**Mains transformer for a 200 W class switch-mode supply**

**Who needs it and why**
- Makers of mains power supplies need a board-mounted ferrite pulse transformer. It steps down the switched mains voltage and isolates the outputs.

**Electrical duty**
- Input: symmetrical 160 V square wave at 40 kHz, from a half bridge.
- Two equal outputs of 75 to 90 V, 1.2 A each, which the board joins in series or parallel.
- One auxiliary output of 15 to 20 V, 1 A.
- At most 3 W lost at full load.

**Must fit**
- Core and coil former interchange with size ETD49, IEC 63093-6.
- Board 1.6 mm thick, with two rows of ten places: pitch 5.08 mm, rows 40.64 mm apart, holes 1.3 mm. Place 15 is not drilled. One row serves the mains side, the other the outputs.
- Terminals show at least 1.5 mm below the board for soldering.
- Height above the board: at most 48 mm.
- Footprint: at most 60 mm across the rows and 62 mm along them.
- Mass: at most 230 g. It must survive 20 g transport shock in any direction.

**Environment and safety**
- Inside a closed supply, still air at -25 to 70 °C.
- Reinforced insulation from mains to outputs, IEC 62368-1: 8 mm creepage and 3 kV for 60 s.
- Plastics rated V-0.

**Business**
- 50,000 a year.
- Works cost: at most €5.
- Made by a ferrite and transformer maker. The budget allows one new plastics mould, and hand work must stay under 6 minutes a piece.

# The design

**What the duty asks**

The outputs need 2 × 80 × 1.2 + 17 × 1 = 209 W. I rate the transformer above that: 1.35 A from each main output, 1.2 A from the auxiliary and 1.5 A at the input, or 160 × 1.5 = 240 W.

The drive reverses every half cycle and so resets the core. No air gap is needed, but the bridge must keep its two halves equal.

The mechanical load is the shock: 0.23 kg × 20 × 9.81 = 45 N, acting near the coil axis.

**Lying down, because of the lid**

Two ETD49 halves are 2 × 24.7 = 49.4 mm long. Stood upright, the core alone exceeds the 48 mm height. With the coil axis parallel to the board, the notched flange reaches 17.5 mm above the axis and the feet 24.4 mm below it, 41.9 mm in all.

| Choice | Taken | Alternative and why it loses |
|---|---|---|
| Coil axis | parallel to board | upright: 49.4 mm before any feet |
| Primary | 55 turns, two layers | 28 turns, one layer: flux doubles to 0.17 T, and core loss rises about fivefold, to an estimated 3 W by itself |
| Mains insulation | triple-insulated primary wire | enamelled wire with 4 mm margins: the turns fit, but four windings need eight margin strips, plus sleeved leads, all by hand |
| Winding order | primary between the two main outputs | both outputs outside: the magnetic field builds up across both primary layers, and so does the loss |
| Frames round the core backs | moulded with the bobbin | separate covers: a second mould |
| Holding the core | epoxy | spring clips: extra pieces, and metal near both pin rows |

**Turns and copper**

The centre leg is 16.3 mm across, or 209 mm². Peak flux is 160 / (4 × 40,000 × 55 × 0.000209) = 0.087 T. The outer legs total 199 mm² and reach 0.091 T.

Each turn carries 160 / 55 = 2.91 V. So 28 turns give 81.5 V and 6 turns give 17.5 V, unloaded.

The primary is 0.8 mm copper: 1.5 A / 0.50 mm² = 3.0 A/mm². The main outputs use 0.75 mm copper at 1.35 / 0.44 = 3.1 A/mm². The auxiliary has two such wires in parallel. Solid wire serves the €5 aim better than stranded high-frequency wire, and the winding order holds down the extra loss.

The primary's three films make it 1.0 mm thick. A layer of 28 turns takes 28 mm of the 32.8 mm winding width. The films are the reinforced insulation and run unbroken from pin to pin. Tapes and sleeves only prevent chafing.

**Bringing the ends out**

The primary runs out and back, so both its ends leave at the mains row. Each output is a single layer and finishes at the wrong end. That finish returns along the underside of the coil, outside its own turns, in a polyimide sleeve, four sleeves in all. Whatever is wound over a sleeve hangs 1.1 mm lower. After three such levels the outer wrap reaches 15.4 + 3.3 = 18.7 mm below the axis, which leaves 5.7 mm above the board.

Leads run out through slots between the pin bosses, turn along under the shelf, pass round a hook and wrap on their pins. The hooks take the pull off the joints. The shelf ends 26.5 mm from the centre, 1.8 mm beyond the core, and covers the lead lanes within the footprint.

**Standing on nineteen pins**

Only eight pins carry current. I fill all 19 drilled places because the solder also holds the mass. Under sideways shock across the rows, the far nine pins resist 45 × 24.4 = 1,100 N·mm at a lever of about 44.6 mm from the feet, or 2.7 N each. Along the rows the worst pin sees a little over 3 N, and a shock that slants upward as well raises that to nearly 5 N. I design for 5 N.

Place 15 stays empty. Turned round, the part would set pin 5 on undrilled board, so it fits one way only.

Pins are 0.8 mm thick and 13 mm long, pressed 4.2 mm into their bosses. The knurled root measures 0.89 mm. The hole is 0.79 to 0.85 mm, so even the largest grips by 0.04 mm before tinning.

Wraps start 1.2 mm below the boss, which keeps solder off the plastic. The lowest wrap ends 0.9 mm above the feet's plane.

**Letting the core halves meet**

The halves must close on each other and never on the bobbin. The core backs start 18.1 mm from the centre and the flanges end at 17.6 mm, a gap of 0.5 mm. The leg has 0.35 mm of play a side at the middle of the bore.

Epoxy goes on the outer legs only, so the centre leg stays dry. Silicone, 0.55 mm thick, joins the core to the frame floor and lets the plastic grow more than the ferrite.

**Pieces and how they are made**

| Piece | Material | Process and what it asks |
|---|---|---|
| Bobbin, 1 | PBT-GF30 V0 | injection moulding, parted at the coil axis, a slide at each end; 0.5° draft, slots open downward |
| Core half, 2 | MnZn ferrite | pressed along the legs, sintered, leg faces ground; no undercuts |
| Pin, 19 | phosphor bronze, tinned | cut from drawn wire, pointed and knurled; stock diameter |
| Windings, 4 | copper wire | spindle wound; round tube, whole layers |
| Barriers, 3, and outer wrap, 1 | adhesive polyester tape | wound on the same spindle, flange to flange |
| Sleeve, 4 | polyimide tube | bought, 0.9 mm bore, 33 mm long |

At 50,000 a year one mould with two slides pays for itself. It forms tube, flanges, frames, hooks, bosses and feet in one shot.

**Order of assembly**

1. Press the pins into the bobbin.
2. Wind the inner output, sleeve its finish and tape it.
3. Wind the primary and tape it.
4. Wind, sleeve and tape the outer output.
5. Wind and sleeve the auxiliary, then add the outer wrap.
6. Lay, strip, wrap and solder the leads pin by pin.
7. Put epoxy on the outer legs, slide in the halves from both ends, clamp, measure inductance and cure.
8. Varnish and bake, run in the silicone, then test.

**Check against the brief**

| Target | Verdict |
|---|---|
| ETD49 interchange | met: 16.3 mm leg in a 17 mm bore |
| Board pattern, place 15 | met: pitch 5.08 mm, rows 2 × 20.32 = 40.64 mm, 0.8 mm pins in 1.3 mm holes, no pin 15 |
| Terminals 1.5 mm below board | met: 4.9 - 1.6 = 3.3 mm |
| Height 48 mm | met: 41.9 mm |
| Footprint 60 × 62 mm | met: 53 × 55 mm |
| Mass 230 g | met: about 200 g |
| 20 g shock | to be tested, pin pull-out above all |
| Output voltages | to be tested under load; a 5% drop would still leave 77 V and 16.6 V |
| Output currents | 1.2 A and 1 A lie within the rating of 1.35 A and 1.2 A, whose heating is to be tested; open in parallel, where the inner output may exceed it |
| Loss 3 W | to be tested; estimate 2.1 W |
| -25 to 70 °C air | to be tested; estimated rise 17 K |
| 8 mm creepage | met: the bare primary joints are 10.9 mm through air from the nearest output turns, and paths along surfaces are longer |
| 3 kV for 60 s | to be tested on every piece |
| V-0 plastics | met for the bobbin by its grade; tapes, sleeves and wire films to be tested |
| 50,000 a year | to be tested on the line; the processes suit it |
| €5 | not costed; served by solid wire, triple insulation instead of margins, and glue instead of clips |
| One new mould | met: only the bobbin is moulded |
| 6 minutes of hand work | to be timed; the leads take most of it |

**Trade-offs I accept, and one open point**

- Varnish slows damp but seals nothing, so the part relies on the supply's case.
- The outputs' enamelled leads run unsleeved round the hooks, as close as 0.3 mm within one winding.
- Still open: the outer output's turns are 87 mm long, the inner's 63 mm. By resistance alone the inner takes 58% in parallel, about 1.4 A of 2.4 A, above its 1.35 A rating. Before release the sharing must be worked out with leakage inductance included; 0.88 mm copper on the outer output would even out the resistances.
- The core floats electrically. The primary's films must insulate against it too.
- The transformer has no fault rating of its own. The supply's fuse and current limit protect it.

design.py (build123d, millimetres) builds the pieces and their assembly, and ends with product, the parts list, where each made piece names the folder of its shop programs. Its other words: joins: how the copies of a body hold; flexible: thin and springy; order: each copy with the way it comes from, and how far; stands: false if it is held, hung or bolted down; mounted: what a wall, door or bench holds; part_of: the larger machine; yearly: how many are made in a year; spec: the ratings, loads, sizes and flows of such a product; tools: tool points with their payload; tolerances: datums, sizes and fits that matter, by piece.

FILE: design.py
"""Horizontal ETD49 pulse transformer: 160 V at 40 kHz in, 2 x 80 V and 17 V out, 240 W."""
from collections import namedtuple
from math import radians, sqrt, tan

from build123d import *


# The coil's axis is X, and heights count from it.
AXIS_HEIGHT = 29.3
DRAFT = 0.5
SLOPE = tan(radians(DRAFT))

# Core half: ETD49, IEC 63093-6
CORE_W, CORE_L, CORE_T = 48.7, 24.7, 16.3
LEG_D, LEG_L = 16.3, 18.1
WINDOW_D, WINDOW_FLATS = 37, 36.2  # the hollow of each outer leg runs out in two flats
CORE_R, CORE_CHAMFER = 0.5, 0.1

# Pins: two rows on the 2.54 board grid, IEC 60097
PINS, PITCH, ROW_X = 10, 5.08, 20.32
PIN_D, PIN_L, PIN_POINT = 0.8, 13, 0.15
KNURL_D, KNURL_L, PILOT_L = 0.89, 3, 0.6  # the root over its knurl's crests, and the plain end that leads it in
PIN_Y = {n: (n - (PINS + 1) / 2) * PITCH for n in range(1, PINS + 1)}
KEY_PIN = 15  # left out, so that the transformer fits its board one way round only
PIN_AT = {before + n: (way * ROW_X, way * y) for before, way in ((0, 1), (PINS, -1)) for n, y in PIN_Y.items() if before + n != KEY_PIN}

# Bobbin: tube and flanges of the standard ETD49 former
BORE, TUBE_D = 17, 19.2
FLANGE_D, FLANGE_IN, FLANGE_OUT = 35.6, 16.4, 17.6
NOTCH_W, NOTCH_Z, RIB_T, RIB_X = 6, 12.3, 1.2, 22.4
# the frame round each core back
BODY_W, END_X = 55, 26.5
FRAME_W, FRAME_X, POCKET_W, POCKET_H = 53, 24.6, 50.2, 17.4
ROOF_Z, ROOF_R = 10.3, 2
NICK, NICK_Y = (1.6, 5.5, 0.6), 13
MARK_D, MARK_DEPTH, MARK_X, MARK_Y = 3, 0.1, 22.5, 23  # round marks of the mould
LUG_T, LUG_H = 1, 9.2
SEAT_W, SEAT_L, SEAT_Y, SEAT_PLAY = 3, 5.5, 21, 0.15
LEAD_IN = 0.5  # for the core, at the mouths of frame and bore
# the pin rail under it
SHELF_Z, RAIL_Z, BOSS_Z, FOOT_Z = -9.3, -11.6, -20.5, -24.4
SHOULDER, BLEND = 0.9, 0.5
FOOT_L, FOOT_T, SOLE_L, SKIRT_STEP = 4.1, 2.1, 2.2, 0.15
CHEEK_Y, CHEEK_T = 21, 1.5
DOT_D, DOT_H, DOT_Y = 1.2, 0.3, -26.3  # a dot under the skirt marks pin 1
BOSS_W, BOSS_X, NOSE_W, NOSE_X = 2.7, 21.4, 1.4, 23.3
PIN_HOLE, PIN_MOUTH, PIN_GRIP = 0.79, 1.1, PIN_L - AXIS_HEIGHT - BOSS_Z
PIN_HOLE_BAND = [0, 0.06]  # the largest hole still grips the smallest knurl
HOOK_W, HOOK_H, HOOK_X, HOOK_Z = 1.9, 3.4, 25.2, -15.7
GULLY_W, GULLY_X, GULLY_Z = 2.6, 21, -9.55  # the three middle slots reach up to the tube

# Ratings: a square wave from a half bridge
VOLTS, HERTZ = 160, 40000
PRIMARY_AMPS, SECONDARY_AMPS, AUXILIARY_AMPS = 1.5, 1.35, 1.2  # the two secondaries give 2.7 A together
PRIMARY_TURNS, SECONDARY_TURNS, AUXILIARY_TURNS = 55, 28, 6  # 81.5 V and 17.5 V without load

# Coil, from the tube outward: a secondary, the primary, the other secondary, the auxiliary, each from flange to flange
# The primary is triple-insulated wire, IEC 62368-1 annex J. Its own three films are the reinforced insulation
# against outputs and core, unbroken from pin to pin, so the coil needs no margins; tapes and sleeves only prevent chafing.
PRIMARY_COPPER_D, PRIMARY_WIRE_D = 0.8, 1
COPPER_D, WIRE_D = 0.75, 0.8  # the outputs' enamelled wire
TAPE, SLACK = 0.2, 0.1
LAYER, PRIMARY_LAYER = WIRE_D + SLACK, PRIMARY_WIRE_D + SLACK
SECONDARY_R = TUBE_D / 2
PRIMARY_R = SECONDARY_R + LAYER + TAPE
OUTER_SECONDARY_R = PRIMARY_R + 2 * PRIMARY_LAYER + TAPE
AUXILIARY_R = OUTER_SECONDARY_R + LAYER + TAPE
# The finish of a single layer climbs onto it at the far end and comes back underneath in a sleeve
SLEEVE_BORE, SLEEVE_D, SLEEVE_L, SLEEVE_X = 0.9, 1, 33, 3
END_TURN_X, CLIMB = 15.8, 1.5
BELLY = SLEEVE_D + SLACK  # what is wound over a sleeve hangs so much lower; drawn as an even oval
# The outer wrap's turns lap between these places
LAP_T, LAPS = 0.1, [(-FLANGE_IN, -14), (-8, -1), (11, 14)]

# A lead leaves by a slot, runs along a lane under the shelf, goes round a hook and is wrapped on its pin.
INNER, OUTER, UPPER, LOWER = 23.7, 24.8, -12.2, -13.5
BEND_R, HOOK_PASS, TUCK_X = 1.5, 1.5, 21.6
STAND_OFF, SOLDER_GAP = 1.2, 0.02  # bare pin between boss and wrap keeps the solder off the plastic
ABREAST = (SLEEVE_D + SLACK) / 2
IN_LAYER, ON_TOP = LAYER / 2, LAYER + SLEEVE_D / 2
# y: its place in the slot; height: over the winding's inside; pin: counted within its row;
# side: where it passes the hook; turn: its place in the wrap, from the top
Lead = namedtuple("Lead", "y height lane_x lane_z pin side turn", defaults=[0])
Coil = namedtuple("Coil", "radius build belly wire_d leads")
# from pin 12 to 19, each end through a slot of its own
PRIMARY = Coil(PRIMARY_R, 2 * PRIMARY_LAYER, BELLY, PRIMARY_WIRE_D,
               [Lead(-PITCH, PRIMARY_LAYER / 2, OUTER, LOWER, pin=2, side=-1),
                Lead(PITCH, 1.5 * PRIMARY_LAYER, OUTER, LOWER, pin=9, side=1)])
SECONDARY = Coil(SECONDARY_R, LAYER, 0, WIRE_D,
                 [Lead(-ABREAST, IN_LAYER, OUTER, UPPER, pin=10, side=1),
                  Lead(ABREAST, ON_TOP, INNER, UPPER, pin=9, side=1)])
OUTER_SECONDARY = Coil(OUTER_SECONDARY_R, LAYER, BELLY, WIRE_D,
                       [Lead(PITCH - ABREAST, IN_LAYER, OUTER, LOWER, pin=8, side=1),
                        Lead(PITCH + ABREAST, ON_TOP, INNER, LOWER, pin=7, side=1)])
AUXILIARY = Coil(AUXILIARY_R, LAYER, 2 * BELLY, WIRE_D,
                 [Lead(-2 * PITCH - ABREAST, IN_LAYER, INNER, LOWER, pin=2, side=-1),
                  Lead(-2 * PITCH + ABREAST, IN_LAYER, OUTER, LOWER, pin=2, side=-1, turn=1),
                  Lead(-PITCH - ABREAST, ON_TOP, INNER, UPPER, pin=1, side=1),
                  Lead(-PITCH + ABREAST, ON_TOP, OUTER, UPPER, pin=1, side=1, turn=1)])

UPWARD = (Align.CENTER, Align.MIN)


def downward(z):
    """A sketch plane at height z for features that hang from it."""
    return Plane((0, 0, z), x_dir=(1, 0, 0), z_dir=(0, 0, -1))


def winding_room(reach=AXIS_HEIGHT):
    """The room between the flanges, which opens by the draft above and below the axis."""
    wide = FLANGE_IN + reach * SLOPE
    with BuildPart() as room:
        with BuildSketch(Plane.XZ):
            Polygon((wide, -reach), (FLANGE_IN, 0), (wide, reach), (-wide, reach), (-FLANGE_IN, 0), (-wide, -reach), align=None)
        extrude(amount=reach, both=True)
    return room.part


def flange():
    """A round flange with a notch at the top and a rib on each side of the notch."""
    top, half = FLANGE_D / 2, NOTCH_W / 2
    lean = (top - ROOF_Z) * SLOPE
    with BuildPart() as disc:
        with BuildSketch(Plane.YZ.offset(FLANGE_IN)):
            with Locations((-half - RIB_T / 2, ROOF_Z), (half + RIB_T / 2, ROOF_Z)):
                Trapezoid(RIB_T, top - ROOF_Z, 90 - DRAFT, align=UPWARD)
        extrude(amount=END_X - FLANGE_IN)
        with BuildSketch(Plane.XZ):
            Polygon((0, ROOF_Z), (RIB_X, ROOF_Z), (FLANGE_OUT, top), (0, top), align=None)
        extrude(amount=FLANGE_D, both=True, mode=Mode.INTERSECT)
        with BuildSketch(Plane.XZ):
            Polygon((FLANGE_IN, GULLY_Z), (FLANGE_OUT, GULLY_Z), (FLANGE_OUT, ROOF_Z), (FLANGE_OUT - lean, top), (FLANGE_IN, top), align=None)
        extrude(amount=FLANGE_D, both=True)
        with BuildSketch(downward(top)):
            Rectangle(2 * END_X, NOTCH_W + 2 * lean)
        extrude(amount=top - NOTCH_Z, taper=DRAFT, mode=Mode.SUBTRACT)
        with BuildSketch(Plane.YZ):
            Circle(top)
        extrude(amount=END_X, mode=Mode.INTERSECT)
        with Locations(Plane.YZ.offset(FLANGE_OUT)):
            CounterSinkHole(LEG_D / 2, BORE / 2 + FLANGE_OUT * SLOPE + LEAD_IN, counter_sink_angle=90)
    return disc.part


def core_frame():
    """Floor, side walls and roof round a core back, open to the end."""
    with BuildPart() as frame:
        # roof
        with BuildSketch(Plane.XZ):
            Polygon((FLANGE_IN, POCKET_H / 2), (END_X, POCKET_H / 2 + (END_X - FLANGE_IN) * SLOPE), (END_X, ROOF_Z), (FLANGE_IN, ROOF_Z), align=None)
        extrude(amount=BODY_W / 2, both=True)
        fillet(frame.edges().filter_by(Axis.Z).group_by(Axis.X)[-1], ROOF_R)
        with Locations((END_X, -NICK_Y, ROOF_Z), (END_X, NICK_Y, ROOF_Z)):
            Box(*NICK, mode=Mode.SUBTRACT)
        with Locations((MARK_X, -MARK_Y, ROOF_Z), (MARK_X, MARK_Y, ROOF_Z)):
            Hole(MARK_D / 2, MARK_DEPTH)
        # floor and walls
        with BuildSketch(Plane.YZ.offset(FLANGE_IN)):
            Rectangle(FRAME_W, -2 * GULLY_Z)
            with Locations((0, -POCKET_H / 2)):
                Rectangle(POCKET_W, FLANGE_D, align=UPWARD, mode=Mode.SUBTRACT)
            fillet(vertices().group_by(Axis.Y)[1], BLEND)
        extrude(amount=FRAME_X - FLANGE_IN, taper=DRAFT)
        mouth = frame.faces().filter_by(Axis.X).sort_by_distance((FRAME_X, 0, GULLY_Z))[0]
        chamfer(mouth.edges().sort_by_distance((FRAME_X, 0, 0))[0], LEAD_IN)
        # a seat under each outer leg, with a ramp toward the mouth
        top = -CORE_T / 2 - SEAT_PLAY
        with BuildSketch(Plane.XZ.offset(-SEAT_Y), Plane.XZ.offset(SEAT_Y)):
            Polygon((FLANGE_IN, SHELF_Z), (FRAME_X - LEAD_IN, SHELF_Z), (FLANGE_IN + SEAT_L, top - SEAT_L * SLOPE), (FLANGE_IN, top), align=None)
        extrude(amount=SEAT_W / 2, both=True)
        # a lug on each wall
        with BuildSketch(Plane.YZ.offset(FLANGE_IN)):
            Rectangle(BODY_W, LUG_H)
            Rectangle((FRAME_W + POCKET_W) / 2, LUG_H, mode=Mode.SUBTRACT)
        extrude(amount=LUG_T)
    return frame.part


def pin_rail():
    """A shelf on two feet, with a row of hooked pin bosses and wire slots between them."""
    with BuildPart() as rail:
        # shelf
        lean = (END_X - FLANGE_IN) * SLOPE
        with BuildSketch(Plane.XZ):
            Polygon((FLANGE_IN, RAIL_Z), (END_X, RAIL_Z), (END_X, SHELF_Z - lean), (FLANGE_IN, SHELF_Z), align=None)
        extrude(amount=BODY_W / 2, both=True)
        chamfer([side.edges().sort_by(Axis.Z)[-1] for side in rail.faces().filter_by(Axis.Y)], SHOULDER)
        with BuildSketch(*[Plane.XZ.offset(y) for y in (-PITCH, 0, PITCH)]):
            Polygon((FLANGE_IN, RAIL_Z), (FRAME_X, RAIL_Z), (GULLY_X, GULLY_Z), (FLANGE_IN, GULLY_Z), align=None)
        extrude(amount=GULLY_W / 2, both=True, mode=Mode.SUBTRACT)
        # feet, skirts and cheeks
        outside, inside, heel = BODY_W / 2, BODY_W / 2 - FOOT_T, END_X - FOOT_L
        with BuildSketch(downward(RAIL_Z)):
            Polygon((FLANGE_IN, CHEEK_Y), (FLANGE_IN + CHEEK_T, CHEEK_Y), (FLANGE_IN + CHEEK_T, inside), (END_X, inside), (END_X, outside),
                    (heel, outside), (heel, outside - SKIRT_STEP), (FLANGE_IN, outside - SKIRT_STEP), align=None)
            fillet(vertices().group_by(Axis.X)[1], BLEND)
        mirror(extrude(amount=RAIL_Z - FOOT_Z, taper=DRAFT), Plane.XZ)
        with BuildSketch(Plane.XZ):
            Polygon((0, FOOT_Z), (END_X - SOLE_L, FOOT_Z), (heel, BOSS_Z), (0, BOSS_Z), align=None)
        extrude(amount=BODY_W, both=True, mode=Mode.SUBTRACT)
        fillet(rail.edges().group_by(Axis.Z)[0], BLEND)
        # bosses and hooks
        with BuildSketch(downward(GULLY_Z)):
            with GridLocations(0, PITCH, 1, PINS):
                Polygon((FLANGE_IN, -BOSS_W / 2), (BOSS_X, -BOSS_W / 2), (NOSE_X, -NOSE_W / 2),
                        (NOSE_X, NOSE_W / 2), (BOSS_X, BOSS_W / 2), (FLANGE_IN, BOSS_W / 2), align=None)
        extrude(amount=GULLY_Z - BOSS_Z, taper=DRAFT)
        with BuildSketch(Plane.YZ.offset(ROW_X)):
            with Locations((0, HOOK_Z)), GridLocations(PITCH, 0, PINS, 1):
                SlotOverall(HOOK_H, HOOK_W, rotation=90)
        extrude(amount=HOOK_X - ROW_X, taper=2 * DRAFT)
    return rail.part


def make_bobbin():
    with BuildPart() as bobbin:
        for feature in (core_frame(), flange(), pin_rail()):
            add(feature)
        add(winding_room(), mode=Mode.SUBTRACT)
        with BuildSketch(Plane.YZ):
            Circle(TUBE_D / 2)
        extrude(amount=(FLANGE_IN + FLANGE_OUT) / 2)
        with BuildSketch():
            Polygon((0, 0), (FLANGE_OUT, 0), (FLANGE_OUT, BORE / 2 + FLANGE_OUT * SLOPE), (0, BORE / 2), align=None)
        revolve(axis=Axis.X, mode=Mode.SUBTRACT)
        mirror(about=Plane.YZ)
        with Locations([Location((x, y, BOSS_Z), (180, 0, 0)) for x, y in PIN_AT.values()]):
            CounterSinkHole(PIN_HOLE / 2, PIN_MOUTH / 2, PIN_GRIP, counter_sink_angle=60)
        with BuildSketch(Plane((ROW_X, DOT_Y, BOSS_Z))):
            Circle(DOT_D / 2)
        extrude(amount=-DOT_H)
    return bobbin.part


def make_core_half(stock=0):
    """The ground leg faces lie on z = 0, and the back is uppermost; before grinding, the legs are longer by the stock."""
    with BuildPart() as core:
        with BuildSketch(Plane.XY.offset(-stock)):
            Rectangle(CORE_W, CORE_T)
            Circle(WINDOW_D / 2, mode=Mode.SUBTRACT)
            Rectangle(WINDOW_FLATS, CORE_T, mode=Mode.SUBTRACT)
            fillet(vertices().group_by(Axis.Y)[0] + vertices().group_by(Axis.Y)[-1], CORE_R)
            Circle(LEG_D / 2)
        extrude(amount=LEG_L + stock)
        with BuildSketch(Plane.XY.offset(LEG_L)):
            RectangleRounded(CORE_W, CORE_T, CORE_R)
        extrude(amount=CORE_L - LEG_L)
        chamfer(core.edges().group_by(Axis.Z)[0], CORE_CHAMFER + stock)
    return core.part


def make_pin():
    with BuildPart() as pin:
        with BuildSketch():
            Circle(PIN_D / 2)
        extrude(amount=PIN_L)
        chamfer(pin.edges().filter_by(GeomType.CIRCLE), PIN_POINT)
        with BuildSketch(downward(PIN_L - PILOT_L)):
            Circle(KNURL_D / 2)
        extrude(amount=KNURL_L)
    return pin.part


def band(radius, thickness, belly=0, span=(-FLANGE_IN, FLANGE_IN)):
    """A ring of even thickness about X; a belly lets its lower half down."""
    with BuildPart() as ring:
        with BuildSketch(Plane.YZ.offset(span[0])):
            with Locations((0, -belly / 2)):
                SlotOverall(2 * (radius + thickness) + belly, 2 * (radius + thickness), rotation=90)
                SlotOverall(2 * radius + belly, 2 * radius, rotation=90, mode=Mode.SUBTRACT)
        extrude(amount=span[1] - span[0])
    return ring.part


def lead_z(coil, y, height):
    """The level of a lead on the underside of its winding."""
    return -coil.belly - sqrt((coil.radius + height) ** 2 - y ** 2)


def winding(coil):
    """The room that the turns fill, and their ends as far as the wraps on the pins."""
    eye, turn_h = PIN_D / 2 + SOLDER_GAP, coil.wire_d + SLACK
    with BuildPart() as turns:
        add(band(coil.radius, coil.build, coil.belly))
        for y, height, lane_x, lane_z, pin, side, turn in coil.leads:
            z = lead_z(coil, y, height)
            drop_y, wrap_z = PIN_Y[pin] + side * HOOK_PASS, BOSS_Z - STAND_OFF - (turn + 0.5) * turn_h
            with BuildSketch(Plane((ROW_X, PIN_Y[pin], wrap_z - turn_h / 2))):
                Circle(eye + turn_h)
                Circle(eye, mode=Mode.SUBTRACT)
            extrude(amount=turn_h)
            if height == ON_TOP:
                start = [(-END_TURN_X, y, lead_z(coil, y, IN_LAYER)), (CLIMB - END_TURN_X, y, z)]
            else:
                start = [(END_TURN_X, y, z)]
            with BuildLine():
                path = FilletPolyline(*start, (GULLY_X, y, z), (lane_x, y, lane_z), (lane_x, drop_y, lane_z), (lane_x, drop_y, HOOK_Z - HOOK_H / 2),
                                      (TUCK_X + turn * coil.wire_d, drop_y, wrap_z), (ROW_X, PIN_Y[pin] + side * (eye + turn_h / 2), wrap_z), radius=BEND_R)
            with BuildSketch(Plane(path @ 0, z_dir=path % 0)):
                Circle(coil.wire_d / 2)
            sweep()
    return turns.part


def tape_over(coil):
    """Three turns of tape over a winding and its sleeves."""
    sleeved = any(lead.height == ON_TOP for lead in coil.leads)
    return band(coil.radius + coil.build, TAPE, coil.belly + (BELLY if sleeved else 0))


def make_secondary():
    return winding(SECONDARY)


def make_primary():
    return winding(PRIMARY)


def make_outer_secondary():
    return winding(OUTER_SECONDARY)


def make_auxiliary():
    return winding(AUXILIARY)


def make_inner_barrier():
    return tape_over(SECONDARY)


def make_middle_barrier():
    return tape_over(PRIMARY)


def make_outer_barrier():
    return tape_over(OUTER_SECONDARY)


def make_outer_wrap():
    with BuildPart() as wrap:
        add(tape_over(AUXILIARY))
        for lap in LAPS:
            add(band(AUXILIARY_R + LAYER + TAPE, LAP_T, AUXILIARY.belly + BELLY, lap))
    return wrap.part


def make_sleeve():
    return band(SLEEVE_BORE / 2, (SLEEVE_D - SLEEVE_BORE) / 2, span=(-SLEEVE_L / 2, SLEEVE_L / 2))


OUTPUT_END = Pos(0, 0, AXIS_HEIGHT)
INPUT_END = OUTPUT_END * Rot(0, 0, 180)
# Each winding: its copy, the pins before its row, its sizes, what it is wound on, and the tape over it
WINDINGS = [("Secondary winding-1", 0, SECONDARY, "Bobbin-1", "Inner barrier tape-1"),
            ("Primary winding-1", PINS, PRIMARY, "Inner barrier tape-1", "Middle barrier tape-1"),
            ("Outer secondary winding-1", 0, OUTER_SECONDARY, "Middle barrier tape-1", "Outer barrier tape-1"),
            ("Auxiliary winding-1", 0, AUXILIARY, "Outer barrier tape-1", "Outer wrap-1")]
SLEEVES = [(name, (SLEEVE_X, lead.y, lead_z(coil, lead.y, ON_TOP))) for name, _, coil, *_ in WINDINGS for lead in coil.leads if lead.height == ON_TOP]

if __name__ == "__main__":
    pin, core_half, sleeve = make_pin(), make_core_half(), make_sleeve()
    assembly = Compound(children=[
        OUTPUT_END * make_bobbin(),  # Bobbin-1
        *[Pos(PIN_AT[n]) * pin for n in range(1, KEY_PIN)],  # Pin
        Pos(PIN_AT[16]) * pin,  # Pin-16
        Pos(PIN_AT[17]) * pin,  # Pin-17
        Pos(PIN_AT[18]) * pin,  # Pin-18
        Pos(PIN_AT[19]) * pin,  # Pin-19
        Pos(PIN_AT[20]) * pin,  # Pin-20
        OUTPUT_END * make_secondary(),  # Secondary winding-1
        OUTPUT_END * make_inner_barrier(),  # Inner barrier tape-1
        INPUT_END * make_primary(),  # Primary winding-1
        OUTPUT_END * make_middle_barrier(),  # Middle barrier tape-1
        OUTPUT_END * make_outer_secondary(),  # Outer secondary winding-1
        OUTPUT_END * make_outer_barrier(),  # Outer barrier tape-1
        OUTPUT_END * make_auxiliary(),  # Auxiliary winding-1
        OUTPUT_END * make_outer_wrap(),  # Outer wrap-1
        *[OUTPUT_END * Pos(place) * sleeve for _, place in SLEEVES],  # Sleeve
        *[end * Plane.YZ.location * core_half for end in (OUTPUT_END, INPUT_END)],  # Core half
    ])


def level(name, tape):
    """The steps of one level: the winding, the sleeves on its finish, and the tape over them."""
    return [{"put": [name], "in_place": "wound"},
            *[{"put": [f"Sleeve-{n}"], "in_place": "threaded"} for n, (on, _) in enumerate(SLEEVES, 1) if on == name],
            {"put": [tape], "in_place": "wound"}]


ALL_PINS = [f"Pin-{n}" for n in PIN_AT]
YELLOW_TAPE = {"material": "insulation winding", "finish": "#eeeca6 plastic"}
WIRE = {"material": "copper winding", "finish": "#d9993c plastic"}  # amber insulation; the wraps on the pins are stripped and tinned

product = {
    "name": "ETD49 switch-mode pulse transformer",
    "yearly": 50000,
    "part_of": "switch-mode power supply",
    "pieces": {
        "Bobbin": {"folder": "bobbin", "material": "PBT-GF30 V0", "finish": "black plastic"},
        "Core half": {"folder": "core_half", "material": "ceramic ferrite MnZn", "finish": "#262628 plastic"},
        "Pin": {"folder": "pin", "material": "phosphor bronze", "finish": "tin"},
        "Primary winding": {"folder": "primary", **WIRE},
        "Secondary winding": {"folder": "secondary", **WIRE},
        "Outer secondary winding": {"folder": "outer_secondary", **WIRE},
        "Auxiliary winding": {"folder": "auxiliary", **WIRE},
        "Inner barrier tape": {"folder": "inner_barrier", **YELLOW_TAPE},
        "Middle barrier tape": {"folder": "middle_barrier", **YELLOW_TAPE},
        "Outer barrier tape": {"folder": "outer_barrier", **YELLOW_TAPE},
        "Outer wrap": {"folder": "outer_wrap", **YELLOW_TAPE},
        "Sleeve": {"bought": f"polyimide insulating sleeving 0.9 x 0.05, {SLEEVE_L} long", "material": "polyimide", "finish": "#d99a30 plastic", "grams": 0.007, "flexible": True},
    },
    "joins": [
        *[[pin, "Bobbin-1", "press"] for pin in ALL_PINS],
        *[[name, f"Pin-{before + n}", "solder"] for name, before, coil, *_ in WINDINGS for n in sorted({lead.pin for lead in coil.leads})],
        *[[f"Sleeve-{n}", name, "glue"] for n, (name, _) in enumerate(SLEEVES, 1)],
        *[[name, other, "glue"] for name, *_, under, over in WINDINGS for other in (under, over)],
        # epoxy on the bare faces of the outer legs
        ["Core half-1", "Core half-2", "glue"],
        # silicone, 0.55 thick, run in between the seats last of all, lets the bobbin grow more than the ferrite
        ["Core half-1", "Bobbin-1", "glue"],
        ["Core half-2", "Bobbin-1", "glue"],
    ],
    "order": [
        {"put": ["Bobbin-1"]},
        {"put": ALL_PINS, "from": [0, 0, -1], "travel": PIN_L},
        *[step for name, *_, tape in WINDINGS for step in level(name, tape)],
        # The ends are stripped, wrapped and soldered pin by pin over a 6 mm nozzle, which stays clear of bosses and feet.
        {"put": ["Core half-1"], "from": [1, 0, 0], "travel": 30},
        {"put": ["Core half-2"], "from": [-1, 0, 0], "travel": 30},
    ],
    "tolerances": {"Bobbin": {"datums": [[END_X - SOLE_L / 2, (BODY_W - FOOT_T) / 2, FOOT_Z]],
                              "features": [{"at": [x, y, BOSS_Z + PIN_GRIP / 2], "d": PIN_HOLE, "size": PIN_HOLE_BAND} for x, y in PIN_AT.values()]}},
    "stands": False,
    "mounted": ALL_PINS,  # soldered into the supply's board, which carries the fuse and the current limit
    "spec": {
        "mates": [["Core half-1", "ETD core 49"], ["Core half-2", "ETD core 49"], ["Bobbin-1", "ETD bobbin 49"],
                  ["Pin-1", f"circuit board, pitch {PITCH}, rows {2 * ROW_X}, no hole {KEY_PIN}"]],
        "swap": {"pull": [0, 0, 1], "grip": "Bobbin-1", "release": "unsolder the pins", "live": False, "tools": True},
        "volts": VOLTS, "amps": PRIMARY_AMPS, "hz": HERTZ, "watts": VOLTS * PRIMARY_AMPS, "watts_lost": 3, "cooling": "AN", "ip": 0,
        "size": [2 * END_X, BODY_W, AXIS_HEIGHT + FLANGE_D / 2], "grams": 200,
        "celsius": [-25, 100],  # its own heating included
    },
}
